**Hand-over after the visit to the palletizing integrator**

They build robot cells for bagging plants and look after them on site. They need a fork gripper that lifts filled sacks from below, lays them on a pallet, and also fetches the empty pallets. They expect to build twelve a year.

- **Sacks:** cement, sand or gravel, 50 kg, 600 x 400 x 140 mm. Others are 360 to 420 wide and 100 to 140 high, never longer.
- **Pick-up:** roller conveyor with gaps at 110 mm pitch, 50 wide, open at both sides and to 60 mm below the roller tops.
- **Pallets:** 1,200 x 1,000 mm, 25 kg, open under the top boards along the long edges. The gripper must find the height of the pallet stack.
- **Robot:** flange ISO 9409-1-125-6-M10, centred on its 160 mm rim. With a sack it accelerates at up to 1 g upward and 0.5 g sideways; with a pallet it keeps to 0.3 g upward. An emergency stop reaches 1 g sideways, and the sack must not fall.
- **Supply:** air at 6 bar that can sag to 5.5, and 24 V DC. Sack and pallet must stay held if air or power fails or a tube tears.
- **Pace:** at most 1 s to take hold of a sack, 2 s to make ready for a pallet.
- **Room:** 1,000 x 950 mm in plan and 600 below the flange, handling sacks. Mass up to 120 kg.
- **Life:** a million sacks a year for eight years, in cement dust. Cylinders and valves must be catalogue parts that a technician can change on site with hand tools.

This is a middle-priced tool: sound, with nothing for show. The maker is a jobbing shop for plate, turned and welded work. Twelve a year will not pay for moulds or patterns, and its mill cannot take a welded frame of this size.

---

**What the sack asks of the forks**

A 50 kg sack weighs 490 N, and a 1 g lift doubles that. I add two pressers of 240 N each, so that the sack does not slide: 981 + 480 = 1,461 N, or 183 N on each of eight tines. The 110 mm pitch comes from the conveyor. Four tines a side span 330 mm under a 600 mm sack.

Round bar of 15 mm leaves 17 mm on each side in a 50 mm gap. The narrowest sack puts the load farthest from the root, 183 mm away: 183 N x 0.183 m = 33.5 N m, which is 101 MPa. Bar of 12 mm would see 197 MPa, close to the yield of 304 stainless.

**Swinging jaws, not sliding ones**

The tips must go from 100 mm apart under the sack to 450, past its sides. Sliding jaws would each travel 175 mm on guideways in cement dust. Their side guides, which end 327 mm from the middle, would reach 502: about 1,004 wide, against 950 allowed. Jaws hinged 183 mm from the middle do it in 34 degrees on plain bushes. The price is an arc: the tips dip about 41 mm below the sack's underside, inside the 60 mm available, and the sack drops by at least that much onto the stack, more where its neighbours already lie: 140 + 41 = 181 mm beside a high one.

Each jaw hangs on 25 mm sleeves, clamped between two frame legs by 16 mm pins. One boss locates the jaw. The other is 6 mm shorter and floats, so that welding errors cannot jam it.

**Torque at a jaw**

In the 1 g lift a jaw carries 490 N of sack and 240 N of presser, at most 93 mm inside its pivot: 68 N m. A 50 mm cylinder gives 1,178 N at 6 bar on an effective lever of 81 mm: 96 N m, or 88 at 5.5 bar. I estimate 75 N m at 0.5 g sideways, 30 more than at rest; both at once would ask 98. An emergency stop asks about 104, so the jaw gives by an estimated 4 degrees against its shut-in air, with the tines still under the sack.

Nearly all this torque passes the seam between lever arm and tine bar. The bar is therefore 50 x 30 x 3 tube, the 10 mm arm has an 8 mm weld bevel at its inner end, and the toes of the seam are ground smooth.

**Pressing over the tines**

One presser in the middle would push the sack down between the tine tips. Two bars, 202 mm apart, press directly over the tines instead. Each rides on a guided cylinder of 32 bore and 125 stroke, which closes the gap over the tines from 202 to 77 mm. At a regulated 3 bar it gives 240 N. Along the tine bars only friction holds the sack: 0.5 g needs 245 N from 1,451 N of contact force, a coefficient of 0.17. Should it slip in an emergency stop, it meets end stops of 15 mm aluminium plate, two at each end, on spacers outside the frame legs. Without any friction each would take 245 N, 0.217 m below its lower screw: 53 N m, or 38 MPa, which leaves room for the jolt.

Adjustable 14 mm rods on jaws and pressers set the sack's width. The jaws' rods go from 300 to 430 mm apart, the pressers' from 352 to 432.

**Carrying a pallet without getting in the way**

Fixed pallet hooks would stand about 1,095 mm across, against 950 allowed, and hang 94 mm below the tines' lowest point. Mine fold across the two ends of the tool, staggered by 18 mm so that they cross. Swung out by 90 degrees, their legs stand 1,022 mm apart and each toe reaches 38 mm under the pallet's edge. At 110 degrees they pass the edge.

The pallet pulls them shut with 25 x 9.81 x 0.22 = 54 N m, and I estimate 12 more for the hooks. Its edges stop their legs, so the valve stays switched to shut while they carry it. An emergency stop pushes the hooks outward, 0.46 m below their shafts: 25 x 9.81 x 0.46 = 113 N m. At 5.5 bar one 63 mm cylinder presses them shut with 1,714 N on 63 mm of crank: 108 N m. With the 66 from pallet and hooks that makes 174, or 61 in hand. A 50 mm cylinder would leave 21.

A second cylinder could let the sides get out of step, so a diagonal rod turns the other shaft. The 30 mm shafts run in self-aligning bearings, which forgive the angle of the folded 8 mm brackets. Keyless locking assemblies let each hook be set to the others.

**A frame bolted from plates**

A welded frame would need boring afterwards, which the shop's mill cannot do. I use a 20 mm top plate and four arched 15 mm plates that carry the pivots. Dowels and fitted shoulder screws in reamed holes keep the bores in line. The material is aluminium 6061: the top plate's 570 x 540 field weighs about 17 kg, and equally thick steel would add some 32 kg and break the mass limit.

**Processes for twelve a year**

- Plates, arms, hooks and brackets are laser-cut, then reamed, tapped or folded. Their outlines can be free, but bores that must align are finished on the mill.
- Tines and guides are bent from bar. The tine tips are milled and polished after bending, since the bender takes only plain bar.
- Pins, hubs, housings and spacers are turned.
- Jaws are TIG-welded from 304. Their bosses are bored in line after welding.
- Aluminium is anodised. Hooks, shafts and steel brackets are zinc plated, with the bearing journals masked.

**Air that stays where it is**

Each port of the jaw and hook cylinders has a pilot-operated check valve. If a tube tears or the supply fails, the air stays in the cylinder. The pressers have closed-centre valves only; with a torn tube they lose their force, but the sack still lies on the tines.

The valves sit in an IP65 box on the left side, fed by two 10 mm tubes and one cable in a tied loop. Ten 8 mm tubes run to the cylinders, those for the right jaw and the hooks through a hanger between the pressers. Eleven piston switches and an ultrasonic sensor, which looks down for the pallet stack, join in a hub under the top plate.

**Building and servicing**

The sensor hub and the portals go under the top plate first, then the hook shafts with their drive, the jaws, the end stops, the pressers, the hooks, and last the box and the adapter. The wrist screws enter from below, between the pressers, through holes in the top plate.

For service the sack is laid down, the dump valve empties the valve terminal and buttons bleed the jaw and hook cylinders. Stowed hooks then swing down and open jaws swing shut, so both must be propped first. The pressers' closed-centre valves keep air shut in until each has been switched both ways. A technician can forget that, so the flow controls at both ports of the presser cylinders have bleed buttons too, to be pressed once the pressers are down. Cylinders and valves unscrew with hand tools. An end stop covers each jaw pivot pin and comes off before it, with the hooks swung out. A bent tine is a workshop job: its plug weld is ground out and the tine pressed out.

**Check against the brief**

- Sack sizes: met, with guides set from 352 to 430 mm and pressers 77 to 202 mm over the tines. A 620 mm sack just fits between the end stops; larger grain or feed sacks do not fit.
- Conveyor gaps: met, 15 mm tines in 50 mm and 41 mm depth of 60.
- Laying down: the sack drops 41 to 181 mm; the integrator must say whether it bears that.
- 1 g lift: met by itself, 68 N m against 88 at 5.5 bar. Together with 0.5 g sideways it is missed, at about 98: the jaws need larger cylinders, unless the integrator rules out both at once. 0.5 g sideways: to be tested, as grip along the bars rests on friction.
- Emergency stop: to be tested. The jaw gives way, and along the bars the sack needs a friction coefficient of 0.34. With one presser's tube torn it needs 490 / 970 = 0.51, so the frame has end stops 11 mm beyond each end of the sack. Neighbours lie end to end, so they hang no lower than the folded hooks, 60 mm above the tines; whether they then catch a sack only 100 mm high is to be tested.
- Pallet size: met, legs 1,022 mm apart and 38 mm of toe under each edge. 0.3 g: the pallet pulls the hooks shut with 86 N m and the cylinder adds 118 at 6 bar, which its edges take as 204 / (2 x 0.46) = 222 N a side; to be tested. An emergency stop could push the hooks outward and drop it if their valve were centred in mid-stroke, where shut-in air gives. The robot's program must therefore leave the valve on shut under a pallet: 174 N m then stand against 113, also to be tested. Along its edges only friction holds the pallet, at 245 / (245 + 2 x 189) = 0.39; if it slips, the toes need stops.
- Pallet stack height: sensor fitted, to be tested.
- Flange: met, six M10 on 125 mm and a 160 mm recess.
- Supply: met; valves and sensors take 24 V, and the torques for lift alone and pallet hold at 5.5 bar.
- Holding without air or power: to be tested by pulling tubes.
- Pace: jaw 0.30 s and presser 0.31 s, hooks 1.5 s; to be tested with the throttles set.
- Room: met, 904 x about 855 with jaws open and hoses counted, and 533 below the flange. The supply bracket stands 84 mm above the flange's face, beside the wrist; whether the robot's arm clears it is to be asked.
- Mass: my budget was 95 kg, and the pieces add up to about 111. That is inside 120, but over budget; to be weighed.
- Life: the lever arm's seam is estimated at ten million sacks; to be tested. The tines' fatigue at their press fits and the life of cylinders, valves and bushes are still to be worked out. Dust: sealed bearings and box; to be tested, once rod wipers are specified and the jaw bushes have seals.
- On-site service: met for cylinders and valves.
- Price: not costed.

design.py (build123d, millimetres) builds the pieces and their assembly, and ends with product, the parts list, where each made piece names the folder of its shop programs. Its other words: bodies: what moves as one, the first standing still; joins: how the copies of a body hold; joints: a tree, each at 0 in the pose drawn; loops: pins that close a linkage; cables: drawn only; order: each copy with the way it comes from, and how far; show: about six seconds of the product at work; stands: false if it is held, hung or bolted down; mounted: what a wall, door or bench holds; part_of: the larger machine; yearly: how many are made in a year; spec: the ratings, loads, sizes and flows of such a product; drives: what moves each axis; tools: tool points with their payload. Part 1 of 4:

FILE: design.py
"""Pneumatic fork gripper for sacks, with pallet hooks. x across the tool, y along the tine bars, z up; jaws open, pressers raised, hooks stowed."""
from math import acos, asin, atan2, cos, degrees, hypot, radians, sin, sqrt, tan

from build123d import *


# ---------------------------------------------------------------- threads and fits
PITCH = {4: 0.7, 5: 0.8, 6: 1.0, 8: 1.25, 10: 1.5}
CORE = {4: 3.3, 5: 4.2, 6: 5.0, 8: 6.8, 10: 8.5}  # tap drills
CLEAR = {5: 5.5, 6: 6.6, 8: 9, 10: 11}
CAP_HEAD = {4: (7, 3), 5: (8.5, 4), 6: (10, 5), 8: (13, 6), 10: (16, 8)}  # ISO 4762: head, key
SUNK_HEAD = 2.24  # ISO 10642: head over thread
G8, G4 = (9.73, 0.907), (13.16, 1.337)  # G1/8 and G1/4: diameter, pitch
FINE, PANEL_PLAY = 1.5, 0.5  # pitch of the M14 to M30 threads; of a panel's hole round them
LEAD_IN = 0.5
WELD_PLAY = 0.3  # of a cut hole round what is welded into it
DOWEL_D, DOWEL_L, DOWEL_OUT = 6, 20, 7
DOWEL_SLIP, DOWEL_PRESS = 6.2, 0.03  # the slip hole, which allows for its jig, and how far under size the tight one is reamed
# Shoulder screws ISO 7379, in reamed holes, locate the plates whose bores must lie in line, and pin the rod ends
SHOULDER_HEAD = {8: (13, 5.5, 4), 10: (16, 7, 5)}  # by the shoulder's diameter: head, its height, key
SHOULDER_THREAD = {8: (6, 11, 4.6, 2.6), 10: (8, 13, 6.25, 2.8)}  # thread, its length, neck, its length
SHOULDER_PLAY, SHOULDER_ROOM, REAM_STOCK = 0.02, 1, 0.3  # in its hole; under its end; on the diameter
FRAME_BOLT, SIDE_BOLT, BALL_BOLT = (10, 20), (8, 16), (10, 25)  # shoulder, and its length
FLANGE_NUT = (8, 13, 8, 17.9, 1.2)  # DIN 6923: thread, across flats, height, flange, its edge

# ---------------------------------------------------------------- axes
JAW_SWING = 34
TINE_TIP_X, TINE_Z, TINE_TIP_R = -128, -273, 4.5  # middle of the ball at a tine's tip, from the pivot of the closed jaw
PIVOT_X = 183
PIVOT_Z = TINE_TIP_R - TINE_TIP_X * sin(radians(JAW_SWING)) - TINE_Z * cos(radians(JAW_SWING))  # the open tines are the lowest point
SHAFT_X, SHAFT_Z = 265, PIVOT_Z + 78
HOOK_SWING, HOOK_HANGS = 110, 90  # wide open, and with the toes level
HOOK_TUCK = 2  # the right hooks stow so much further in than the left ones
PRESSER_X, PRESSER_STROKE = 101, 125
SACK_KG, PALLET_KG, PRESSER_N, GRAVITY, LIFT_G = 50, 25, 240, 9.81, 1
JAW_GUIDES_APART = (300, 430)  # as they can be set, with the jaws shut; the presser guides go from 352 to 432

# ---------------------------------------------------------------- top plate and wrist adapter
PLATE_Z, PLATE_T = PIVOT_Z + 185, 20
PLATE_TOP = PLATE_Z + PLATE_T
PLATE_X, PLATE_Y, PLATE_R = 285, 270, 12
EAR_Y = (253, 339)
TONGUE_X, TONGUE_Y = 120, 350
COUNTERBORE_D, COUNTERBORE_DEPTH = 15, 8.5
ADAPTER_D, ADAPTER_T, ADAPTER_PCD = 220, 26, 190
PILOT_D, PILOT_H, PILOT_PLAY = 63, 5, 0.1
WRIST_PCD, WRIST_DOWEL, WRIST_D, WRIST_RECESS = 125, 10, 160, 4  # robot flange ISO 9409-1-125-6-M10, centred on its rim
ADAPTER_COUNTERBORE = (18, 11)  # from below for the wrist screws, from above for its own
ADAPTER_BORE, ACCESS_D = 40, 20  # the wrist screws go in from below, through holes in the top plate

# ---------------------------------------------------------------- portals: two arched plates carry each pair of jaw pivots
PORTAL_T, PORTAL_GAP, PORTAL_Y = 15, 59, 204.5
PORTAL_INNER, PORTAL_OUTER = PORTAL_Y - PORTAL_GAP / 2 - PORTAL_T, PORTAL_Y + PORTAL_GAP / 2 + PORTAL_T
PORTAL_X, PORTAL_H = 232, PLATE_Z - PIVOT_Z
LEG_W, ARCH_H, ARCH_R, SHOULDER_H = 50, 124, 55, 105
PORTAL_SCREWS_X, PORTAL_DOWELS_X, PORTAL_THREAD = (-185, -70, 70, 185), (-130, 130), 22
SPACER_D, SPACER_X, SPACER_H = 20, 215, 142
FORK_LEAD_IN = 1  # round the portal plates and on the pivot sleeves
KEY_W, KEY_T, KEY_L = 30, 15, PORTAL_GAP - 1
PIVOT_D, PIVOT_PLAY, PIVOT_THREAD = 16, 0.05, 20
PIVOT_L = PORTAL_OUTER - PORTAL_INNER - 1  # short of the legs, so that the washers draw them onto the sleeve
PIVOT_SLEEVE_D, PIVOT_SLEEVE_L = 25, PORTAL_GAP - 0.3
# End stops catch a sack that slides along the tine bars; they hang no lower than the stowed hooks
STOP_OUT, STOP_SPACER_D, STOP_EDGE, STOP_SCREWS_H = 62, 20, 2, (32, 68)  # from the leg's face; screws over the pivot
STOP_OUTLINE = [(20, 82, 12), (-26, 82, 12), (-26, -60, 40), (-80, -122, 20), (-80, -204, 12), (0, -204, 12), (20, -150, 30)]  # from the pivot, x outward, each with its radius

# ---------------------------------------------------------------- round cylinders and their trunnions
JAW_BORE, JAW_STROKE = 50, 50
HOOK_BORE, HOOK_STROKE = 63, 125
BARREL_D, FLATS = {JAW_BORE: 58, HOOK_BORE: 72}, {JAW_BORE: 55, HOOK_BORE: 69}
ROD_D, PISTON_L = 20, 33.4
BARREL_L, FRONT_CAP, REAR_CAP, NOSE = 90, 30, 26, 13  # length without the stroke; trunnion to the front face
SPIGOT_D, SPIGOT_H, CAP_HOLES, PORT_DEPTH = 30, 2, 32, 10
CUSHION_SCREW = (9, 6, 3)  # of the hook cylinder's air cushions: recess, head, depth
BALL_D, BALL_W, BALL_BORE, EYE_W = 19.05, 14, 10, 10.5  # rod ends M10
BALL_SPACER = (17, 10.1, 4)  # spreads the ball's narrow face on the softer lever
JAW_TRUNNION = (87, -193, PIVOT_Z + 79)
HOOK_TRUNNION = (-70, -317, PIVOT_Z + 128)
TRUNNION_T, TRUNNION_CLEAR, TRUNNION_R = 8, 5.5, 20  # plate, cylinder to plate, eye
TRUNNION_GAP = {bore: flats + 2 * TRUNNION_CLEAR for bore, flats in FLATS.items()}
TRUNNION_EDGE, TRUNNION_MARGIN = 13, 14  # over and beside the bolts
JAW_TRUNNION_BOLTS, JAW_TRUNNION_DROP = 50, 59  # apart, and over the trunnion
BLOCK_T, BLOCK_W, HOOK_TRUNNION_BOLTS = 16, 100, 72
HOOK_TRUNNION_DROP = PLATE_Z - BLOCK_T / 2 - HOOK_TRUNNION[2]
BUSH_D, BUSH_FLANGE_D, BUSH_FLANGE_T, BUSH_PRESS = 20, 26, 4.9, 0.05
TRUNNION_PIN_D, TRUNNION_PLAY, TRUNNION_HEAD, TRUNNION_BORE = 16, 0.12, (26, 3), 10.5
TRUNNION_SEAT, TRUNNION_THREAD, TRUNNION_FLOAT = 2, 15, 0.8  # the cap's recess for the pin and its thread; plate to head
TRUNNION_PIN_L = TRUNNION_SEAT + TRUNNION_CLEAR + TRUNNION_T + TRUNNION_FLOAT

# ---------------------------------------------------------------- jaws: sizes from the pivot, jaw closed, x outward
BAR_W, BAR_H, BAR_L = 30, 50, 440
BAR_WALL, BAR_R = 3, 4  # a wall that takes the welds of the thick arms
BAR_X, BAR_Z = 87, -117
ARM_T, ARM_W, ARM_BOSS_R, ARM_BACK, ARM_KNEE_R = 10, 41, 30, 12, 35
ARM_INNER = -JAW_TRUNNION[1] + BALL_W / 2 + BALL_SPACER[2]  # the lever stands beside the cylinder's rod end
ARM_Y = ARM_INNER + ARM_T / 2
TIE_D, TIE_WALL, TIE_AT = 22, 2, 76
LEVER_L, LEVER_EYE_R, LEVER_ROOT_R = 85.5, 15, 24
LEVER_ANGLE = 90 - JAW_SWING / 2
LEVER_WELD_BEVEL = 8  # at the inner end of its seat on the bar, filled by the weld
BOSS_D, BOSS_SHOULDER, BOSS_L, BOSS_MOUTH = 35, 38, 55, 1.5
FLOATING_L = BOSS_L - 6  # the lever's boss locates the jaw; the other is shorter by what welding may put between them
JAW_BUSH = (PIVOT_SLEEVE_D, 28, 16.5, 35)  # bore, outside, length, flange
WRAPPED_PRESS = 0.04  # wrapped bushes are sold so much over their H7 seat
TINE_D, TINE_PITCH, TINE_R, TINE_X, TINE_TAPER = 15, 110, 65, 90, 55
TINE_PRESS, TINE_WELD_BEVEL = 0.08, 1  # a tine, of bright bar h9, is pressed into its plate and the bar's bottom, and plug welded in the bar's top
TINE_HOLE = TINE_D - TINE_PRESS  # reamed in line, once the plate is welded to the bar
TINE_END_D, TINE_END_L, TINE_END_LEAD = 14.8, BAR_H - 2 * BAR_WALL, 1.5  # the end inside the bar is eased, so that it passes the seat without galling
TINE_PLATE_L, TINE_PLATE_T = 140, 6
GUIDE_D, GUIDE_R, GUIDE_PLAY, GUIDE_CHAMFER = 14, 45, 0.4, 1
JAW_GUIDE_TAIL, JAW_GUIDE_X, JAW_GUIDE_Z, JAW_GUIDE_LOW, JAW_GUIDE_R = 144, -24, -243, 3, 60
GUIDE_FLAT, GUIDE_SLOT = 1.5, 8  # under the clamp screw; a slot in the bar's inner wall lets the guide's bend in
CLAMP_T, CLAMP_W, CLAMP_H, CLAMP_END = 12, 32, 42, 16
TINES_Y = [TINE_PITCH * (k - 1.5) for k in range(4)]
JAW_GUIDES_Y = [TINE_PITCH * k for k in (-1, 0, 1)]

# ---------------------------------------------------------------- pressers
CHANNEL_Z, CHANNEL_W, CHANNEL_H, CHANNEL_T, CHANNEL_L, CHANNEL_CORNER = PIVOT_Z - 53, 72, 34, 3, 428, 8
CHANNEL_R = CHANNEL_T
SOLE_W, SOLE_T, SOLE_SCREW_Y = 80, 10, 135
PRESSER_GUIDES_Y, PRESSER_GUIDE_H = (-186, -75, 75, 186), 21
PRESSER_GUIDE_TAIL, PRESSER_GUIDE_X, PRESSER_GUIDE_Z = 34, 203, PIVOT_Z - 154
COLLAR_D, COLLAR_L = 26, 12
SLIDE_W, SLIDE_L, SLIDE_H, SLIDE_Z = 48, 112, 175, PIVOT_Z - 26  # guided cylinder, bore 32
SLIDE_BORE, SLIDE_ROD, SLIDE_GUIDE, SLIDE_GUIDE_Y = 32, 16, 20, 38
SLIDE_PLATE, SLIDE_PLATE_SCREWS = (44, 110, 12), (26, 44)
SLIDE_SCREWS_Y, SLIDE_SCREWS_H, SLIDE_PORTS_H, SLIDE_SWITCHES_H = 22.5, (46, 146), (18, 154), (26, 151)
SLOT_W, SLOT_NECK, SLOT_LIP, SLOT_DEPTH = 6.4, 5, 1, 5.6  # T-slot for the piston switches
SLOT_SWITCH_L, SLOT_SCREW_AT = 28, 9
MOUNT_T, MOUNT_Z, MOUNT_SCREWS_Y, MOUNT_DOWELS_Y = 15, PIVOT_Z, (-38, 0, 38), (-19, 19)
MOUNT_X = PRESSER_X + SLIDE_W / 2 + MOUNT_T / 2

# ---------------------------------------------------------------- hook shafts
BRACKET_Y, BRACKET_W, BRACKET_T, BRACKET_BELOW, BRACKET_FLANGE = 361, 120, 8, 45, 98
BRACKET_R = 10  # inside of the bend
BRACKET_CORNER, BRACKET_FLANGE_CORNER = 28, 10
BRACKET_ABOVE = PLATE_Z - SHAFT_Z
BRACKET_SCREWS = [(x, z) for x in (-46, 46) for z in (35, 80)]  # across, and from the outer face
BRACKET_DOWELS = [(x, 62) for x in (-18, 18)]
# Self-aligning bearings take up the brackets' fold. Two circlips locate each near one, and the far one floats in its housing.
BEARING_BORE, BEARING_D, BEARING_W = 25, 52, 18  # 2205-2RS
BEARING_SEAT = BEARING_D + 0.03  # H7, at its wide end since the housing's press fit closes it
CIRCLIP_T, CIRCLIP_W, CIRCLIP_LUG, CIRCLIP_GAP, CIRCLIP_HOLE = 2, 4.7, 6.7, 7.6, 2.5  # DIN 472 52 x 2
CIRCLIP_GROOVE, CIRCLIP_SLOT, CIRCLIP_LAND = 55, 2.15, 4.5
HOUSING_D, HOUSING_L = 63, 13
HOUSING_SEAT, HOUSING_PRESS = 60, 0.04  # a light press; the collar and a circlip behind the bracket hold it both ways
BACK_CLIP_GROOVE, BACK_CLIP_W, BACK_CLIP_LUG, BACK_CLIP_GAP, BACK_CLIP_PLAY = 57, 5.8, (5, 7.4), 6.3, 0.15  # DIN 471 60 x 2
HOUSING_GROOVES, HOUSING_GROOVE = (1, 7), (2, 1.5)  # from the bracket; width, depth
BEARING_AT = HOUSING_L - CIRCLIP_LAND - CIRCLIP_T - BEARING_W  # its inner face, from the bracket's outer one
SHAFT_D, SHAFT_END, CENTRE_HOLE = 30, 436, (6, 60, 4)  # centre drill, its angle, depth
SHAFT_SEAT, SHAFT_SLIP = BEARING_BORE + 0.01, BEARING_BORE - 0.02  # k5 under the bearing, h8 beyond it, both masked in plating
SHOULDER_Y = BRACKET_Y + BEARING_AT
SEAT_END = SHOULDER_Y + BEARING_W
HUB_Y, HUB_D, HUB_RING, HUB_SPIGOT, HUB_BORE = 396, 70, 18, 54, 34
SLEEVE_D, SLEEVE_BODY, SLEEVE_PLAY, SLEEVE_SCREW, SHIELD_D, SHIELD_GAP, SHIELD_T = 32, 38, 0.1, 7, 56, 2.5, 3
SLEEVE_L, SHIELD_AT = HUB_Y - SEAT_END, BRACKET_Y + HOUSING_L + SHIELD_GAP - SEAT_END
LOCK_D, LOCK_RING, LOCK_FLANGE, LOCK_GAP, LOCK_SLEEVE, LOCK_PCD = 62, 15, 6.5, 0.5, 26, 47
HOOK_T = 10
HUB_L = HUB_RING + HOOK_T
# corners of a stowed hook from its shaft, each with its radius: arm, leg, heel, toe and back
HOOK_OUTLINE = [(-4, -23, 0), (155, -51, 18), (143, -255, 28), (372, -283, 30), (478, -258, 16), (478, -197, 6), (463, -197, 6), (463, -246, 5), (200, -214, 10), (212, -13, 42), (4, 23, 0)]
HOOK_SLOTS = [((102, -18), 108, -10, 18), ((179, -88), 58, 86.5, 20), ((174, -170), 58, 86.5, 20), ((318, -252), 110, -7, 22)]  # middle, length, angle, width
HOOK_HOLE, HOOK_HOLE_D = (207, -239), 24
CRANK_T, CRANK_L, CRANK_EYE_R, CRANK_BOSS_R, CRANK_BACK_R, CRANK_THROAT_R = 10, 76.5, 15, 28, 75, 45
CRANK_ANGLE = 142
CLEVIS_W, CLEVIS_SLOT, CLEVIS_L, CLEVIS_THROAT, CLEVIS_NOSE, CLEVIS_THREAD = 27, 14, 85, 56, 16, 14  # DIN 71752 G14 x 56
CLEVIS_PIN_D, CLEVIS_PIN_HEAD, CLIP = 14, (19, 3), (12, 23, 1.3)  # DIN 6799 12: groove, outside, thickness
CRANK_BUSH = (CLEVIS_PIN_D, 16, 12, 22)
TIMING_Y, TIMING_L, TIMING_BOSS_R, TIMING_EYE_R = -115, 48, 25, 12
TIMING_MIDDLE = degrees(asin(TIMING_L / SHAFT_X)) - 90  # square to the rod at half swing
FOLLOWER_L, FOLLOWER_LEAD = 46.5, 4  # the right lever makes up the tuck, so that all hooks hang alike
TIMING_ROD_D, TIMING_THREAD, TIMING_ENGAGED, RELIEF = 14, 30, 16, (7.6, 3)
MALE_END, FEMALE_END = (28, 48), (26, 43)  # eye, ball to the shank's end
ROD_ENGAGED = 16

# ---------------------------------------------------------------- sensor post, supply bracket, valve box
POST_X, POST_Y, POST_W, POST_T, POST_Z, POST_ARM, POST_SHELF, POST_CORNER = 58, -383, 56, 6, PIVOT_Z - 124, 96, 74, 8
POST_R, POST_SCREWS_AT = 13.5, (54, 80)
SENSOR_D, SENSOR_AT, SENSOR_BELOW, SENSOR_L = 30, 51, 25, 76
SUPPLY_X, SUPPLY_Y, SUPPLY_W, SUPPLY_H, SUPPLY_FOOT, SUPPLY_T, SUPPLY_R = -238, -130, 76, 106, 52, 4, 5
SUPPLY_UNIONS, SUPPLY_SOCKET = [(-14, 53), (14, 53)], (0, 27)  # across, and over the plate
SUPPLY_SCREWS = [(36, -22), (36, 22)]
BOX_L, BOX_H, BOX_DEEP, BOX_WALL, BOX_R, LID_DEEP = 180, 230, 60, 3, 6, 40
LID_GRIP = 14  # under the heads of its screws
BOX_PLATE_T, BOX_PLATE_LOW, BOX_PLATE_MARGIN = 6, 54, 5
BOX_X, BOX_Y, BOX_Z = -PLATE_X - BOX_PLATE_T, 90, PIVOT_Z + 8  # middle of its lower back edge
# on the box: a to the viewer's right when facing the lid, b up from its floor
BOX_PLATE_SCREWS = [(a, PLATE_Z + PLATE_T / 2 - BOX_Z) for a in (-55, 0, 55)]
BOX_SCREWS = [(a, b) for a in (-74, 74) for b in (137, 162)]
LID_SCREWS = [(a, b) for a in (-82, 82) for b in (8, BOX_H - 8)]
GLANDS = [(93, 27), (59, 27)]  # height, and from the back
TERMINAL_SCREWS, WALL_SCREWS = [(-40, 102), (20, 102)], [(-37, 28), (29, 28)]  # from inside and from outside, onto its seal
MODULE_SCREWS, MODULE_BOSS = [(-58, 204), (58, 204)], (12, 8)
TERMINAL_T, VALVE_T, VALVE_W, VALVE_H, TERMINAL_LOW, TERMINAL_STEP, TERMINAL_TOP = 35, 30, 18, 86, 6, 52, 115
PORT_PITCH, PORT_FIRST, PORT_ROWS = 22, 62, (18, 38)
PORTS_A = [PORT_FIRST - PORT_PITCH * k for k in range(6)]  # supply, left presser, hooks, right jaw, right presser, left jaw
TOP_PORTS = (12, -24)  # regulator, pressure switch
EXHAUST, EXHAUST_HOLE = (-10, 100), 18  # out through the back
OUTLET_HOLE, INLET_HOLE = 17, 20.5
WALL_SLEEVE_D, SEALING_WASHER = 8, (5.3, 12, 1.5)  # brass sleeves carry the screws' clamp through the plastic wall
DUMP_VALVE = (24, 44, 30)
MODULE = (132, 36, 40)
SENSOR_HUB, SENSOR_HUB_AT, HUB_PLUG = (170, 34, 22), (-85, -134), 18
SENSOR_HUB_SCREWS = [(-77, 10), (77, -10)]
SOCKETS_X, SOCKETS_Y = [22 * (k - 2.5) for k in range(6)], (-8, 8)
FLOW_OUT, FLOW_REACH, FLOW_BODY, FLOW_L = 21, 28, 18, 44
RING_AT, RING_L, RING_BORE, RING_REACH, RING_PORTS = 28.5, 10, 12, 19, (-4.5, 4.5)  # the check valves' pilot rings
BAND_SWITCH, SWITCH_FROM_CAP = (22, 10, 9), 13
HOOK_SWITCH_TURNS = (0, -50, -90)  # stowed, hanging, wide open: the last two lie aside, clear of the sensor's lead
HOSE_D, MAINS_D, LINE_PLAY = 10, 12, 0.2
TUBE_D, PILOT_TUBE_D, LEAD_D, SENSOR_LEAD_D, WAY_PLAY = 8, 4, 3, 4, 1
# where tubes and leads run through their hanger between the pressers: x, and height over the jaw pivots
JAW_LANES, HOOK_LANES, LEAD_WAY = [(-12, 26), (20, 29)], [(-30, 94), (-30, 107)], (-29, 130)
LEAD_WAY_D, LEADS_APART = 16, 8  # one hole for both leads, which passes their 10 mm plugs
HANGER_X, HANGER_Y, HANGER_W, HANGER_T, HANGER_LOW, HANGER_SCREWS = -5, -40, 80, 15, 14, (-20, 20)
P_CLIP_W, P_CLIP_T, P_CLIP_LEG, P_CLIP_END, P_CLIP_THREAD, P_CLIP_WASHER = 10, 1.2, 8, 5, 10, (4.3, 9, 0.8)
TUBE_CLIP_AT, LEAD_CLIP_X = (-8, 176), 0  # screws in a portal plate's face and under its arch
# the tied loop from the supply bracket to the box: x, y and height over the jaw pivots
HOSE_WAY = [(-262, -130, 251), (-325, -128, 240), (-398, -117, 218), (-422, -105, 181), (-414, -91, 140), (-384, -80, 93), (-348, -72, 58), (-312, -62, 36)]
TIED, CABLE_TIE = (1, 2, 4), (3.6, 1.2, 6.2, 4.6)  # stations with a tie; its strap and its head
GLAND_HEX, GLAND_TIE_AT = 25, 15  # a black tie hangs both tubes on the lower gland's nut
ELBOW_D, ELBOW_AXIS, ELBOW_REACH, ELBOW_H, ELBOW_BORE = 18, 16.5, 27, 27, 7

LOW, HIGH = (Align.CENTER, Align.CENTER, Align.MIN), (Align.CENTER, Align.CENTER, Align.MAX)
X, Y, Z = Vector(1, 0, 0), Vector(0, 1, 0), Vector(0, 0, 1)
FLIP = Rotation(180, 0, 0)


# ================================================================ ways of drawing
def polar(r, angle, centre=(0, 0)):
    return centre[0] + r * cos(radians(angle)), centre[1] + r * sin(radians(angle))


def facing(at, way, across=None):
    """A place whose z points the given way."""
    return Location(Plane(at, x_dir=across or (Y if abs(Vector(way).X) > 0.9 else X), z_dir=way))


def rounded(corners):
    """A face through corners (x, y, radius)."""
    with BuildSketch(mode=Mode.PRIVATE) as face:
        with BuildLine():
            Polyline(*[c[:2] for c in corners], close=True)
        make_face()
        for x, y, r in corners:
            if r:
                fillet(face.vertices().sort_by_distance((x, y, 0))[0], r)
    return face.sketch if face.sketch.faces()[0].normal_at().Z > 0 else -face.sketch.faces()[0]


def link_face(r0, end, r1):
    """A circle at the origin and one at the end, with the tangents between them."""
    way, lean = degrees(atan2(end[1], end[0])), degrees(acos((r0 - r1) / hypot(*end)))
    with BuildSketch(mode=Mode.PRIVATE) as face:
        with BuildLine():
            Line(polar(r0, way - lean), polar(r1, way - lean, end))
            ThreePointArc(polar(r1, way - lean, end), polar(r1, way, end), polar(r1, way + lean, end))
            Line(polar(r1, way + lean, end), polar(r0, way + lean))
            ThreePointArc(polar(r0, way + lean), polar(r0, way + 180), polar(r0, way - lean))
        make_face()
    return face.sketch


def drill_depth(d, thread):
    """How deep the tap drill goes for a blind thread."""
    return thread + 3 * PITCH[d]


def drilled(d, depth):
    """Cuts a blind hole with its drill point at the current locations."""
    Cylinder(d / 2, depth, align=HIGH, mode=Mode.SUBTRACT)
    with Locations(Location((0, 0, -depth), (180, 0, 0))):
        Cone(d / 2, 0, d / 2 / tan(radians(70)), align=LOW, mode=Mode.SUBTRACT)


def tapped(d, thread):
    """Cuts a blind tapped hole at the current locations."""
    Cylinder(d / 2, thread, align=HIGH, mode=Mode.SUBTRACT)
    drilled(CORE[d], drill_depth(d, thread))


def pocket(d, depth):
    Cylinder(d / 2, depth, align=HIGH, mode=Mode.SUBTRACT)


def lead_in(d):
    """Chamfers the mouth of a bore at the current locations."""
    Cone(d / 2, d / 2 + LEAD_IN, LEAD_IN, align=HIGH, mode=Mode.SUBTRACT)


def seat_depths(bolt, grip):
    """How deep the seat for a shoulder screw is reamed, drilled and tapped, under a plate so thick."""
    d, length = bolt
    size, thread = SHOULDER_THREAD[d][:2]
    return length - grip + SHOULDER_ROOM, length - grip + 2 * SHOULDER_ROOM, length - grip + thread + 2 * SHOULDER_ROOM


def shoulder_seat(bolt, grip):
    """Cuts that seat at the current locations."""
    d, (reamed, cleared, thread) = bolt[0], seat_depths(bolt, grip)
    tapped(SHOULDER_THREAD[d][0], thread)
    pocket(d - REAM_STOCK, cleared)
    pocket(d, reamed)
    lead_in(d)


def hexagon(across, low, high):
    """A hexagon prism with turned-off corners, about z."""
    corner = across / sqrt(3)
    with BuildPart(mode=Mode.PRIVATE) as prism:
        with BuildSketch(Plane.XZ):
            cut = (corner - across / 2) * 0.8
            Polygon((0, low), (across / 2, low), (corner + 0.1, low + cut), (corner + 0.1, high - cut), (across / 2, high), (0, high), align=None)
        revolve(axis=Axis.Z)
        with BuildSketch(Plane.XY.offset(low)):
            RegularPolygon(corner, 6)
        extrude(amount=high - low, mode=Mode.INTERSECT)
    return prism.part


def turned(profile):
    """A solid about z from its half section of (diameter, z)."""
    with BuildPart(mode=Mode.PRIVATE) as solid:
        with BuildSketch(Plane.XZ):
            with BuildLine():
                Polyline(*[(d / 2, z) for d, z in profile], close=True)
            make_face()
        revolve(axis=Axis.Z)
    return solid.part


def ring(outside, bore, length, edge=LEAD_IN, mouth=None):
    """Half section of a sleeve with broken edges."""
    mouth = mouth or edge
    return [(bore + 2 * mouth, 0), (outside - 2 * edge, 0), (outside, edge), (outside, length - edge), (outside - 2 * edge, length), (bore + 2 * mouth, length), (bore, length - mouth), (bore, mouth)]


def bent_rod(d, first, second, radius, edge):
    """A rod that runs along x from the origin and bends down."""
    with BuildPart(mode=Mode.PRIVATE) as rod:
        with BuildLine(Plane.XZ) as path:
            FilletPolyline((0, 0), (first, 0), (first, -second), radius=radius)
        with BuildSketch(Plane.YZ):
            Circle(d / 2)
        sweep(path=path.line)
        if edge:
            chamfer([e for f in rod.faces().filter_by(GeomType.PLANE) for e in f.edges()], edge)
    return rod.part


def folded(corners, t, r, width):
    """A strip folded along the corners (x, z) of its middle line, centred on y."""
    with BuildPart(mode=Mode.PRIVATE) as strip:
        with BuildLine(Plane.XZ) as path:
            FilletPolyline(*corners, radius=r + t / 2)
        with BuildSketch(Plane(path.line @ 0, x_dir=Y, z_dir=path.line % 0)):
            Rectangle(width, t)
        sweep(path=path.line)
    return strip.part


# ================================================================ frame
PORTALS_Y = [s * y for s in (-1, 1) for y in (PORTAL_OUTER - PORTAL_T / 2, PORTAL_INNER + PORTAL_T / 2)]
CORNERS = [(sx, sy) for sx in (-1, 1) for sy in (-1, 1)]
PLATE_PORTAL_SCREWS = [(x, y) for y in PORTALS_Y for x in PORTAL_SCREWS_X]
PLATE_KEY_SCREWS = [(sx * (PORTAL_X - KEY_W / 2), sy * PORTAL_Y) for sx, sy in CORNERS]
PLATE_BRACKET_SCREWS = [(sx * SHAFT_X + x, sy * (BRACKET_Y - z)) for sx, sy in CORNERS for x, z in BRACKET_SCREWS]
PLATE_MOUNT_SCREWS = [(s * MOUNT_X, y) for s in (1, -1) for y in MOUNT_SCREWS_Y]
BLOCK_SCREWS, BLOCK_DOWELS = [(sx * 18, sy * 18) for sx, sy in CORNERS], [(-36, 0), (36, 0)]
PLATE_BLOCK_SCREWS = [(HOOK_TRUNNION[0] + x, HOOK_TRUNNION[1] + y) for x, y in BLOCK_SCREWS]
PLATE_HANGER_SCREWS = [(HANGER_X + x, HANGER_Y) for x in HANGER_SCREWS]
PLATE_COUNTERBORES = PLATE_PORTAL_SCREWS + PLATE_KEY_SCREWS + PLATE_BRACKET_SCREWS + PLATE_MOUNT_SCREWS + PLATE_BLOCK_SCREWS + PLATE_HANGER_SCREWS
PLATE_DOWELS = [(x, y) for y in PORTALS_Y for x in PORTAL_DOWELS_X] + [(sx * SHAFT_X + x, sy * (BRACKET_Y - z)) for sx, sy in CORNERS for x, z in BRACKET_DOWELS]
PLATE_DOWELS += [(s * MOUNT_X, y) for s in (1, -1) for y in MOUNT_DOWELS_Y] + [(HOOK_TRUNNION[0] + x, HOOK_TRUNNION[1] + y) for x, y in BLOCK_DOWELS]
ADAPTER_SCREWS = [polar(ADAPTER_PCD / 2, 60 * k) for k in range(6)]
ADAPTER_DOWEL = polar(ADAPTER_PCD / 2, 90)
WRIST_SCREWS = [polar(WRIST_PCD / 2, 30 + 60 * k) for k in range(6)]
WRIST_PIN = polar(WRIST_PCD / 2, 0)
PLATE_M8 = [(POST_X, POST_Y + y) for y in POST_SCREWS_AT] + [(SUPPLY_X + x, SUPPLY_Y + y) for x, y in SUPPLY_SCREWS]
PLATE_M5 = [(SENSOR_HUB_AT[0] + x, SENSOR_HUB_AT[1] + y) for x, y in SENSOR_HUB_SCREWS]
PLATE_EDGE_SCREWS, PLATE_EDGE_THREAD = [(-PLATE_X, BOX_Y - a, PLATE_T / 2) for a, b in BOX_PLATE_SCREWS], 16


def top_plate_blank():
    ear_in, ear_out = SHAFT_X - BRACKET_W / 2, SHAFT_X + BRACKET_W / 2
    ear = [(ear_in, PLATE_Y), (ear_in, EAR_Y[1]), (ear_out, EAR_Y[1]), (ear_out, EAR_Y[0]), (PLATE_X, EAR_Y[0])]
    side = [(TONGUE_X, -TONGUE_Y), (TONGUE_X, -PLATE_Y), *[(x, -y) for x, y in ear], *ear[::-1]]
    return rounded([(x, y, PLATE_R) for x, y in side + [(-x, y) for x, y in side[::-1]]])


def make_top_plate():
    with BuildPart() as plate:
        extrude(top_plate_blank(), PLATE_T)
        with Locations((0, 0, PLATE_T)):
            Hole(PILOT_D / 2)
            lead_in(PILOT_D)
            with Locations(*PLATE_COUNTERBORES):
                CounterBoreHole(CLEAR[8] / 2, COUNTERBORE_D / 2, COUNTERBORE_DEPTH)
            for d, places in ((ACCESS_D, WRIST_SCREWS), (DOWEL_D - DOWEL_PRESS, PLATE_DOWELS + [ADAPTER_DOWEL]), (10, ADAPTER_SCREWS), (8, PLATE_M8), (5, PLATE_M5)):
                with Locations(*places):
                    Hole(d / 2)
        with Locations(*[facing(p, -X) for p in PLATE_EDGE_SCREWS]):
            tapped(6, PLATE_EDGE_THREAD)
    return plate.part


PILOT, WRIST_FACE = PILOT_D - PILOT_PLAY, ADAPTER_T - WRIST_RECESS
ADAPTER_PROFILE = [(ADAPTER_BORE, -PILOT_H), (PILOT - 2, -PILOT_H), (PILOT, 1 - PILOT_H), (PILOT, 0), (ADAPTER_D - 2, 0), (ADAPTER_D, 1), (ADAPTER_D, ADAPTER_T - 1), (ADAPTER_D - 2, ADAPTER_T),
                   (WRIST_D + 2, ADAPTER_T), (WRIST_D, ADAPTER_T - 1), (WRIST_D, WRIST_FACE), (ADAPTER_BORE, WRIST_FACE)]


def make_wrist_adapter():
    with BuildPart() as adapter:
        add(turned(ADAPTER_PROFILE))
        with Locations(*[facing((*p, 0), -Z) for p in WRIST_SCREWS], *[facing((*p, ADAPTER_T), Z) for p in ADAPTER_SCREWS]):
            CounterBoreHole(CLEAR[10] / 2, ADAPTER_COUNTERBORE[0] / 2, ADAPTER_COUNTERBORE[1])
        for d, places in ((DOWEL_SLIP, [ADAPTER_DOWEL]), (WRIST_DOWEL - DOWEL_PRESS, [WRIST_PIN])):
            with Locations(*places):
                Hole(d / 2)
    return adapter.part


PORTAL_PIVOTS = [(-PIVOT_X, 0), (PIVOT_X, 0)]
PORTAL_BOLTS = [(s * SPACER_X, SPACER_H) for s in (-1, 1)] + [(JAW_TRUNNION[0] + s * JAW_TRUNNION_BOLTS / 2, JAW_TRUNNION[2] + JAW_TRUNNION_DROP - PIVOT_Z) for s in (-1, 1)]
PORTAL_DOWEL_DEPTH = DOWEL_OUT + 3
PORTAL_CLIP_SCREWS = [((*TUBE_CLIP_AT, PORTAL_T), Z), ((LEAD_CLIP_X, ARCH_H, PORTAL_T / 2), -Y)]
STOP_TAPS = [(x, h) for x, _ in PORTAL_PIVOTS for h in STOP_SCREWS_H]


def portal_plate_blank(stock=0):
    inner, outer = PIVOT_X - LEG_W / 2, PIVOT_X + LEG_W / 2
    side = [(inner, ARCH_H, ARCH_R), (inner, 0, 0), (outer, 0, 0), (outer, SHOULDER_H, 20), (PORTAL_X, SHOULDER_H + PORTAL_X - outer, 10), (PORTAL_X, PORTAL_H + stock, 0)]
    with BuildSketch(mode=Mode.PRIVATE) as blank:
        add(rounded(side + [(-x, y, r) for x, y, r in side[::-1]]))
        with Locations(*PORTAL_PIVOTS):
            Circle(LEG_W / 2)
    return blank.sketch


def make_portal_plate():
    with BuildPart() as plate:
        extrude(portal_plate_blank(), PORTAL_T)
        chamfer(plate.faces().filter_by(Plane.XY).edges(), FORK_LEAD_IN)
        with Locations(*[(*p, PORTAL_T) for p in PORTAL_PIVOTS]):
            Hole(PIVOT_D / 2)
            lead_in(PIVOT_D)
        with Locations(*[facing((*p, z), way) for p in PORTAL_BOLTS for z, way in ((0, -Z), (PORTAL_T, Z))]):
            pocket(FRAME_BOLT[0], PORTAL_T)
            lead_in(FRAME_BOLT[0])
        with Locations(*[facing((x, PORTAL_H, PORTAL_T / 2), Y) for x in PORTAL_SCREWS_X]):
            tapped(8, PORTAL_THREAD)
        with Locations(*[facing((x, PORTAL_H, PORTAL_T / 2), Y) for x in PORTAL_DOWELS_X]):
            drilled(DOWEL_SLIP, PORTAL_DOWEL_DEPTH)
            lead_in(DOWEL_SLIP)
        with Locations(*[facing(at, way) for at, way in PORTAL_CLIP_SCREWS]):
            tapped(4, P_CLIP_THREAD)
        with Locations(*STOP_TAPS):
            Hole(8 / 2)
    return plate.part


def end_stop_blank():
    return rounded(STOP_OUTLINE)


def make_end_stop():
    """The same plate, turned round, hangs from the other leg."""
    with BuildPart() as stop:
        extrude(end_stop_blank(), PORTAL_T)
        chamfer(stop.faces().filter_by(Plane.XY).edges(), STOP_EDGE)
        with Locations(*[(0, h) for h in STOP_SCREWS_H]):
            Hole(CLEAR[8] / 2)
    return stop.part


STOP_SPACER_PROFILE = ring(STOP_SPACER_D, CLEAR[8], STOP_OUT)


def make_stop_spacer():
    with BuildPart() as spacer:
        add(turned(STOP_SPACER_PROFILE))
    return spacer.part


def make_portal_key():
    with BuildPart() as key:
        Box(KEY_W, KEY_L, KEY_T, align=HIGH)
        Hole(8 / 2)
    return key.part


def plain_pin(d, length, edge):
    return [(0, 0), (d - 2 * edge, 0), (d, edge), (d, length - edge), (d - 2 * edge, length), (0, length)]


SPACER_PROFILE = plain_pin(SPACER_D, PORTAL_GAP, LEAD_IN)
PIVOT_PROFILE = plain_pin(PIVOT_D - PIVOT_PLAY, PIVOT_L, LEAD_IN)
PIVOT_SLEEVE_PROFILE = ring(PIVOT_SLEEVE_D - PIVOT_PLAY, PIVOT_D, PIVOT_SLEEVE_L, FORK_LEAD_IN, LEAD_IN)


def make_portal_spacer():
    with BuildPart() as spacer:
        add(turned(SPACER_PROFILE))
        with Locations(facing((0, 0, 0), -Z), (0, 0, PORTAL_GAP)):
            shoulder_seat(FRAME_BOLT, PORTAL_T)
    return spacer.part


def make_pivot_pin():
    with BuildPart() as pin:
        add(turned(PIVOT_PROFILE))
        with Locations(facing((0, 0, 0), -Z), (0, 0, PIVOT_L)):
            tapped(10, PIVOT_THREAD)
    return pin.part


def make_pivot_sleeve():
    with BuildPart() as sleeve:
        add(turned(PIVOT_SLEEVE_PROFILE))
    return sleeve.part


JAW_TRUNNION_HOLES = [(s * JAW_TRUNNION_BOLTS / 2, JAW_TRUNNION_DROP) for s in (-1, 1)]
HOOK_TRUNNION_HOLES = [(s * HOOK_TRUNNION_BOLTS / 2, HOOK_TRUNNION_DROP) for s in (-1, 1)]
JAW_TRUNNION_SIZES, HOOK_TRUNNION_SIZES = (JAW_TRUNNION_BOLTS, JAW_TRUNNION_DROP, TRUNNION_EDGE), (HOOK_TRUNNION_BOLTS, HOOK_TRUNNION_DROP, BLOCK_T / 2 - 0.5)


def trunnion_blank(apart, drop, over_bolts):
    """A plate that narrows from its two bolts down to the trunnion's eye."""
    half, neck, top = apart / 2 + TRUNNION_MARGIN, drop - TRUNNION_EDGE, drop + over_bolts
    lean = degrees(atan2(neck, half) - acos(TRUNNION_R / hypot(half, neck)))
    x, y = polar(TRUNNION_R, lean)
    with BuildSketch(mode=Mode.PRIVATE) as blank:
        add(rounded([(x, y, 0), (half, neck, 10), (half, top, 5), (-half, top, 5), (-half, neck, 10), (-x, y, 0)]))
        Circle(TRUNNION_R)
    return blank.sketch


def make_trunnion_bracket():
    with BuildPart() as bracket:
        extrude(trunnion_blank(*JAW_TRUNNION_SIZES), TRUNNION_T)
        with Locations(FLIP):
            Hole(BUSH_D / 2)
            lead_in(BUSH_D)
        with Locations(*[facing((*p, 0), -Z) for p in JAW_TRUNNION_HOLES]):
            Hole(FRAME_BOLT[0] / 2)
            lead_in(FRAME_BOLT[0])
    return bracket.part


def make_hook_trunnion_plate():
    with BuildPart() as plate:
        extrude(trunnion_blank(*HOOK_TRUNNION_SIZES), TRUNNION_T)
        with Locations(FLIP):
            Hole(BUSH_D / 2)
            lead_in(BUSH_D)
        with Locations(*[facing((*p, 0), -Z) for p in HOOK_TRUNNION_HOLES]):
            Hole(SIDE_BOLT[0] / 2)
            lead_in(SIDE_BOLT[0])
    return plate.part


BLOCK_L = TRUNNION_GAP[HOOK_BORE]
BLOCK_SIDE_SCREWS = [((x, s * BLOCK_L / 2, -BLOCK_T / 2), Y * s) for s in (-1, 1) for x, _ in HOOK_TRUNNION_HOLES]


def make_trunnion_block():
    with BuildPart() as block:
        Box(BLOCK_W, BLOCK_L, BLOCK_T, align=HIGH)
        with Locations(*BLOCK_SCREWS):
            Hole(8 / 2)
        with Locations(*[facing(at, way) for at, way in BLOCK_SIDE_SCREWS]):
            shoulder_seat(SIDE_BOLT, TRUNNION_T)
        with Locations(*BLOCK_DOWELS):
            Hole(DOWEL_SLIP / 2)
            lead_in(DOWEL_SLIP)
    return block.part


TRUNNION_BUSH_PROFILE = [(TRUNNION_PIN_D, -TRUNNION_T + LEAD_IN), (TRUNNION_PIN_D + 2 * LEAD_IN, -TRUNNION_T), (BUSH_D + BUSH_PRESS - 2 * LEAD_IN, -TRUNNION_T), (BUSH_D + BUSH_PRESS, LEAD_IN - TRUNNION_T), (BUSH_D + BUSH_PRESS, 0),
                         (BUSH_FLANGE_D, 0), (BUSH_FLANGE_D, BUSH_FLANGE_T), (TRUNNION_PIN_D, BUSH_FLANGE_T)]
TRUNNION_RUN = TRUNNION_PIN_D - TRUNNION_PLAY
TRUNNION_PIN_PROFILE = [(TRUNNION_BORE, -TRUNNION_PIN_L), (TRUNNION_RUN - 2 * LEAD_IN, -TRUNNION_PIN_L), (TRUNNION_RUN, LEAD_IN - TRUNNION_PIN_L), (TRUNNION_RUN, 0), (TRUNNION_HEAD[0], 0), TRUNNION_HEAD, (TRUNNION_BORE, TRUNNION_HEAD[1])]


def make_trunnion_bush():
    with BuildPart() as bush:
        add(turned(TRUNNION_BUSH_PROFILE))
    return bush.part


def make_trunnion_pin():
    with BuildPart() as pin:
        add(turned(TRUNNION_PIN_PROFILE))
    return pin.part


# ================================================================ jaws
TIE_CENTRE = polar(TIE_AT, -JAW_SWING)
LEVER_EYE = polar(LEVER_L, LEVER_ANGLE)


def jaw_arm_blank(lever=False):
    """The arm lies level when the jaw is open, and is notched for the top and the back of the bar."""
    inside, outside, top, bottom = BAR_X - BAR_W / 2, BAR_X + BAR_W / 2, BAR_Z + BAR_H / 2, BAR_Z - BAR_H / 2 + BAR_R
    back, slope, rise = outside + ARM_BACK, -tan(radians(JAW_SWING)), ARM_W / 2 / cos(radians(JAW_SWING))
    with BuildSketch(mode=Mode.PRIVATE) as blank:
        add(rounded([(*polar(ARM_W / 2, -90 - JAW_SWING), 0), (inside, inside * slope - rise, 12), (inside, top, 0), (outside, top, 0), (outside, bottom, 0), (back, bottom, 5), (back, back * slope + rise, ARM_KNEE_R), (*polar(ARM_W / 2, 90 - JAW_SWING), 0)]))
        Circle(ARM_BOSS_R)
        if lever:
            add(link_face(LEVER_ROOT_R, LEVER_EYE, LEVER_EYE_R))
            chamfer(blank.vertices().sort_by_distance((inside, top, 0))[0], LEVER_WELD_BEVEL)
        fillet([v for v in blank.vertices() if abs(hypot(v.X, v.Y) - ARM_BOSS_R) < 0.01 and v.X > 0 and v.Y < ARM_BOSS_R / 2 and abs(v.Y) > 0.01], 5)
        Circle((BOSS_D + WELD_PLAY) / 2, mode=Mode.SUBTRACT)
        with Locations(TIE_CENTRE):
            Circle((TIE_D + WELD_PLAY) / 2, mode=Mode.SUBTRACT)
    return blank.sketch


def make_jaw_arm():
    with BuildPart() as arm:
        extrude(jaw_arm_blank(), ARM_T)
    return arm.part


def make_lever_arm():
    with BuildPart() as arm:
        extrude(jaw_arm_blank(lever=True), ARM_T)
        with Locations(facing((*LEVER_EYE, 0), -Z)):
            Hole(BALL_BORE / 2)
            lead_in(BALL_BORE)
    return arm.part


def boss_profile(length, bore=JAW_BUSH[1]):
    """It lies midway between the legs; its shoulder, at z = 0, stops on the arm's inner face."""
    low, mouth = PORTAL_Y - ARM_INNER - length / 2, JAW_BUSH[1] + 2 * BOSS_MOUTH
    high, edge = low + length, (mouth - bore) / 2
    return [(mouth, low), (BOSS_SHOULDER - 2 * LEAD_IN, low), (BOSS_SHOULDER, low + LEAD_IN), (BOSS_SHOULDER, 0), (BOSS_D, 0), (BOSS_D, high - LEAD_IN), (BOSS_D - 2 * LEAD_IN, high), (mouth, high), (bore, high - edge), (bore, low + edge)]


def make_jaw_boss():
    with BuildPart() as boss:
        add(turned(boss_profile(BOSS_L)))
    return boss.part


def make_floating_boss():
    with BuildPart() as boss:
        add(turned(boss_profile(FLOATING_L)))
    return boss.part


TINE_SEATS = [(TINE_X - BAR_X, y, -BAR_H / 2) for y in TINES_Y]


def make_tine_bar():
    with BuildPart() as bar:
        with BuildSketch(Plane.XZ):
            RectangleRounded(BAR_W, BAR_H, BAR_R)
            RectangleRounded(BAR_W - 2 * BAR_WALL, BAR_H - 2 * BAR_WALL, BAR_R - BAR_WALL, mode=Mode.SUBTRACT)
        extrude(amount=BAR_L / 2, both=True)
        with Locations(*[facing((0, y, -JAW_GUIDE_LOW), X) for y in JAW_GUIDES_Y]):
            Hole((GUIDE_D + GUIDE_PLAY) / 2)
        with BuildSketch(Plane.YZ):
            with Locations(*[(y, -JAW_GUIDE_LOW - GUIDE_SLOT / 2) for y in JAW_GUIDES_Y]):
                SlotCenterToCenter(GUIDE_SLOT, GUIDE_D + GUIDE_PLAY, rotation=90)
        extrude(amount=-BAR_W / 2, mode=Mode.SUBTRACT)
        with Locations(*[facing(seat, -Z) for seat in TINE_SEATS]):
            Hole(TINE_HOLE / 2)
            lead_in(TINE_HOLE)
    return bar.part


TIE_L = 2 * ARM_Y + ARM_T


def make_tie_tube():
    with BuildPart() as tube:
        Cylinder(TIE_D / 2, TIE_L)
        Hole(TIE_D / 2 - TIE_WALL)
    return tube.part


TINE_DROP, TINE_RUN = BAR_Z + BAR_H / 2 - TINE_Z, TINE_X - TINE_TIP_X + TINE_TIP_R
TINE_ROOT = (TINE_RUN, 0, -TINE_DROP)
TAPER_SPAN = (TINE_TAPER - TINE_TIP_R, TINE_D / 2)
TAPER_ANGLE = degrees(atan2(*TAPER_SPAN[::-1]) - asin(TINE_TIP_R / hypot(*TAPER_SPAN)))  # the cone is tangent to the ball


def make_tine():
    """From its tip at the origin along x, and round to its root."""
    # the tip is milled and polished once the rod is bent, since the bender takes only plain bar
    with BuildPart() as tine:
        add(bent_rod(TINE_D, TINE_RUN, TINE_DROP, TINE_R, TINE_WELD_BEVEL))
        with BuildSketch():
            with BuildLine():
                ball = RadiusArc((0, 0), polar(TINE_TIP_R, 90 + TAPER_ANGLE, (TINE_TIP_R, 0)), TINE_TIP_R)
                Polyline(ball @ 1, (TINE_TAPER, TINE_D / 2), (TINE_TAPER, TINE_D), (-1, TINE_D), (-1, 0), (0, 0))
            make_face()
        revolve(axis=Axis.X, mode=Mode.SUBTRACT)
        with BuildSketch(Plane(TINE_ROOT, x_dir=X, z_dir=-Y)):
            seat = TINE_END_L + TINE_END_LEAD
            Polygon((TINE_END_D / 2, 0), (TINE_D, 0), (TINE_D, seat), (TINE_D / 2, seat), (TINE_END_D / 2, TINE_END_L), align=None)
        revolve(axis=Axis(TINE_ROOT, Z), mode=Mode.SUBTRACT)
    return tine.part


TINE_PLATE_HOLES = [(TINE_X - BAR_X, s * TINE_PITCH / 2) for s in (-1, 1)]


def tine_plate_blank():
    with BuildSketch(mode=Mode.PRIVATE) as blank:
        RectangleRounded(BAR_W, TINE_PLATE_L, 3)
    return blank.sketch


def make_tine_plate():
    with BuildPart() as plate:
        extrude(tine_plate_blank(), TINE_PLATE_T)
        with Locations(*[facing((*p, 0), -Z) for p in TINE_PLATE_HOLES]):
            Hole(TINE_HOLE / 2)
            lead_in(TINE_HOLE)
    return plate.part


CLAMP_SCREWS = [((0, CLAMP_H / 2, CLAMP_T / 2), Y), ((CLAMP_W / 2, 0, CLAMP_T / 2), X)]


def guide_clamp_blank():
    side = [(CLAMP_END / 2, -CLAMP_H / 2, 2), (CLAMP_W / 2, -CLAMP_END / 2, 4), (CLAMP_W / 2, CLAMP_END / 2, 4), (CLAMP_END / 2, CLAMP_H / 2, 2)]
    with BuildSketch(mode=Mode.PRIVATE) as blank:
        add(rounded(side + [(-x, y, r) for x, y, r in side[::-1]]))
        Circle((GUIDE_D + GUIDE_PLAY) / 2, mode=Mode.SUBTRACT)
    return blank.sketch


def make_guide_clamp():
    with BuildPart() as clamp:
        extrude(guide_clamp_blank(), CLAMP_T)
        for at, way in CLAMP_SCREWS:
            with Locations(facing(at, way)):
                pocket(6, hypot(*at[:2]))
    return clamp.part


JAW_GUIDE_LEGS = (JAW_GUIDE_TAIL - JAW_GUIDE_X, BAR_Z - JAW_GUIDE_LOW - JAW_GUIDE_Z)
# The clamp screw runs along a flat, whose ends stop the guide clear of the presser bars and of the valve box: measured from its tail
GUIDE_SCREW_AT, GUIDES_APART = JAW_GUIDE_TAIL - BAR_X - BAR_W / 2 - CLAMP_T / 2, 2 * (PIVOT_X + JAW_GUIDE_X) - GUIDE_D
GUIDE_FLAT_ENDS = [GUIDE_SCREW_AT + (apart - GUIDES_APART + s * 6) / 2 for apart, s in zip(JAW_GUIDES_APART, (-1, 1))]


def make_jaw_guide():
    with BuildPart() as guide:
        add(bent_rod(GUIDE_D, *JAW_GUIDE_LEGS, JAW_GUIDE_R, GUIDE_CHAMFER))
        with Locations((sum(GUIDE_FLAT_ENDS) / 2, 0, GUIDE_D / 2 - GUIDE_FLAT)):
            Box(GUIDE_FLAT_ENDS[1] - GUIDE_FLAT_ENDS[0], GUIDE_D, GUIDE_D, align=LOW, mode=Mode.SUBTRACT)
    return guide.part

# ================================================================ pressers
PRESSER_GUIDE_LEGS = (PRESSER_GUIDE_X - PRESSER_GUIDE_TAIL, CHANNEL_Z + PRESSER_GUIDE_H - PRESSER_GUIDE_Z)
TOOLING_SCREWS = [(sx * SLIDE_PLATE_SCREWS[0] / 2, sy * SLIDE_PLATE_SCREWS[1] / 2) for sx, sy in CORNERS]
SOLE_SCREWS = [(0, -SOLE_SCREW_Y), (0, SOLE_SCREW_Y)]
SLIDE_SCREWS = [(s * SLIDE_SCREWS_Y, h) for h in SLIDE_SCREWS_H for s in (-1, 1)]
MOUNT_H = PLATE_Z - MOUNT_Z
MOUNT_TAPS = [(y, SLIDE_Z + h - MOUNT_Z) for y, h in SLIDE_SCREWS]


def make_presser_guide():
    with BuildPart() as guide:
        add(bent_rod(GUIDE_D, *PRESSER_GUIDE_LEGS, GUIDE_R, GUIDE_CHAMFER))
    return guide.part


def make_presser_channel():
    half, floor = (CHANNEL_W - CHANNEL_T) / 2, CHANNEL_T / 2
    with BuildPart() as channel:
        add(folded([(-half, CHANNEL_H), (-half, floor), (half, floor), (half, CHANNEL_H)], CHANNEL_T, CHANNEL_R, CHANNEL_L))
        fillet(channel.edges().filter_by(Axis.X).group_by(Axis.Z)[-1], CHANNEL_CORNER)
        with Locations(*[facing((0, y, PRESSER_GUIDE_H), X) for y in PRESSER_GUIDES_Y]):
            Hole((GUIDE_D + GUIDE_PLAY) / 2)
        for d, places in ((CLEAR[8], TOOLING_SCREWS), (CLEAR[6], SOLE_SCREWS)):
            with Locations(*places):
                Hole(d / 2)
    return channel.part


def make_presser_bar():
    with BuildPart() as bar:
        Box(SOLE_W, CHANNEL_L, SOLE_T, align=LOW)
        with Locations(FLIP):
            with Locations(*TOOLING_SCREWS):
                CounterSinkHole(CLEAR[8] / 2, SUNK_HEAD * 8 / 2, counter_sink_angle=90)
        with Locations(*SOLE_SCREWS):
            Hole(6 / 2)
    return bar.part


COLLAR_PROFILE = ring(COLLAR_D, GUIDE_D + GUIDE_PLAY, COLLAR_L)


def make_guide_collar():
    with BuildPart() as collar:
        add(turned(COLLAR_PROFILE))
        with Locations(facing((0, COLLAR_D / 2, COLLAR_L / 2), Y)):
            pocket(6, COLLAR_D / 2)
    return collar.part


def presser_mount_blank(stock=0):
    return rounded([(-SLIDE_L / 2, 0, 10), (SLIDE_L / 2, 0, 10), (SLIDE_L / 2, MOUNT_H + stock, 0), (-SLIDE_L / 2, MOUNT_H + stock, 0)])


def make_presser_mount():
    with BuildPart() as mount:
        extrude(presser_mount_blank(), MOUNT_T)
        with Locations(*MOUNT_TAPS):
            Hole(6 / 2)
        with Locations(*[facing((y, MOUNT_H, MOUNT_T / 2), Y) for y in MOUNT_SCREWS_Y]):
            tapped(8, PORTAL_THREAD)
        with Locations(*[facing((y, MOUNT_H, MOUNT_T / 2), Y) for y in MOUNT_DOWELS_Y]):
            drilled(DOWEL_SLIP, PORTAL_DOWEL_DEPTH)
            lead_in(DOWEL_SLIP)
    return mount.part


# ================================================================ hook shafts and hooks
def make_corner_bracket():
    """The shaft runs along z through the origin; the flange reaches in along z, under the top plate."""
    with BuildPart() as bracket:
        middle = BRACKET_ABOVE - BRACKET_T / 2
        add(folded([(-BRACKET_BELOW, BRACKET_T / 2), (middle, BRACKET_T / 2), (middle, BRACKET_FLANGE)], BRACKET_T, BRACKET_R, BRACKET_W), rotation=(0, 0, 90))
        fillet(bracket.edges().filter_by(Axis.Z).group_by(Axis.Y)[0], BRACKET_CORNER)
        fillet(bracket.edges().filter_by(Axis.Y).group_by(Axis.Z)[-1], BRACKET_FLANGE_CORNER)
        with Locations(FLIP):
            Hole(HOUSING_SEAT / 2)
            lead_in(HOUSING_SEAT)
        with Locations(*[facing((x, BRACKET_ABOVE, z), Y) for x, z in BRACKET_SCREWS]):
            pocket(8, BRACKET_T)
        with Locations(*[facing((x, BRACKET_ABOVE, z), Y) for x, z in BRACKET_DOWELS]):
            pocket(DOWEL_SLIP, BRACKET_T)
            lead_in(DOWEL_SLIP)
    return bracket.part


CIRCLIPS_AT = (BEARING_AT - CIRCLIP_T, BEARING_AT + BEARING_W)
CIRCLIP_GROOVES = [at - (CIRCLIP_SLOT - CIRCLIP_T) / 2 for at in CIRCLIPS_AT]
BACK_CLIP_AT = -BRACKET_T - BACK_CLIP_PLAY  # its groove's near wall
HOUSING_FIT, HOUSING_BACK, HOUSING_MOUTH = HOUSING_SEAT + HOUSING_PRESS, CIRCLIPS_AT[0] - CIRCLIP_LAND, BEARING_SEAT + 2 * LEAD_IN
HOUSING_PROFILE = [(HOUSING_MOUTH, HOUSING_BACK), (HOUSING_FIT - 2, HOUSING_BACK), (HOUSING_FIT, HOUSING_BACK + 1), (HOUSING_FIT, 0), (HOUSING_D, 0), (HOUSING_D, HOUSING_L - LEAD_IN), (HOUSING_D - 2 * LEAD_IN, HOUSING_L),
                   (HOUSING_MOUTH, HOUSING_L), (BEARING_SEAT, HOUSING_L - LEAD_IN), (BEARING_SEAT, HOUSING_BACK + LEAD_IN)]


def make_bearing_housing():
    width, depth = HOUSING_GROOVE
    with BuildPart() as housing:
        add(turned(HOUSING_PROFILE))
        for floor, low, high in [(HOUSING_D - 2 * depth, at, at + width) for at in HOUSING_GROOVES] + [(BACK_CLIP_GROOVE, BACK_CLIP_AT - CIRCLIP_SLOT, BACK_CLIP_AT)]:
            add(turned([(floor, low), (HOUSING_D, low), (HOUSING_D, high), (floor, high)]), mode=Mode.SUBTRACT)
        with Locations(*[(0, 0, at) for at in CIRCLIP_GROOVES]):
            Cylinder(CIRCLIP_GROOVE / 2, CIRCLIP_SLOT, align=LOW, mode=Mode.SUBTRACT)
    return housing.part


def shaft_profile(seat=SHAFT_SEAT, slip=SHAFT_SLIP):
    _, angle, depth = CENTRE_HOLE
    half = [(SHAFT_D, SHOULDER_Y - LEAD_IN), (SHAFT_D - 2 * LEAD_IN, SHOULDER_Y), (seat, SHOULDER_Y), (seat, SEAT_END), (slip, SEAT_END), (slip, SHAFT_END - 1), (BEARING_BORE - 2, SHAFT_END),
            (2 * depth * tan(radians(angle / 2)), SHAFT_END), (0, SHAFT_END - depth)]
    return [(d, -z) for d, z in half[::-1]] + half


def make_hook_shaft():
    with BuildPart() as shaft:
        add(turned(shaft_profile()))
    return shaft.part


SLEEVE_BORE = BEARING_BORE + SLEEVE_PLAY
SLEEVE_PROFILE = [(SLEEVE_BORE + 2 * LEAD_IN, 0), (SLEEVE_D, 0), (SLEEVE_D, SHIELD_AT), (SHIELD_D, SHIELD_AT), (SHIELD_D, SHIELD_AT + SHIELD_T), (SLEEVE_BODY, SHIELD_AT + SHIELD_T), (SLEEVE_BODY, SLEEVE_L), (SLEEVE_BORE, SLEEVE_L), (SLEEVE_BORE, LEAD_IN)]
SLEEVE_TAP = (0, -SLEEVE_BODY / 2, SLEEVE_L - SLEEVE_SCREW)


def make_shaft_spacer():
    with BuildPart() as spacer:
        add(turned(SLEEVE_PROFILE))
        with Locations(facing(SLEEVE_TAP, -Y)):
            pocket(6, SLEEVE_BODY / 2)
    return spacer.part
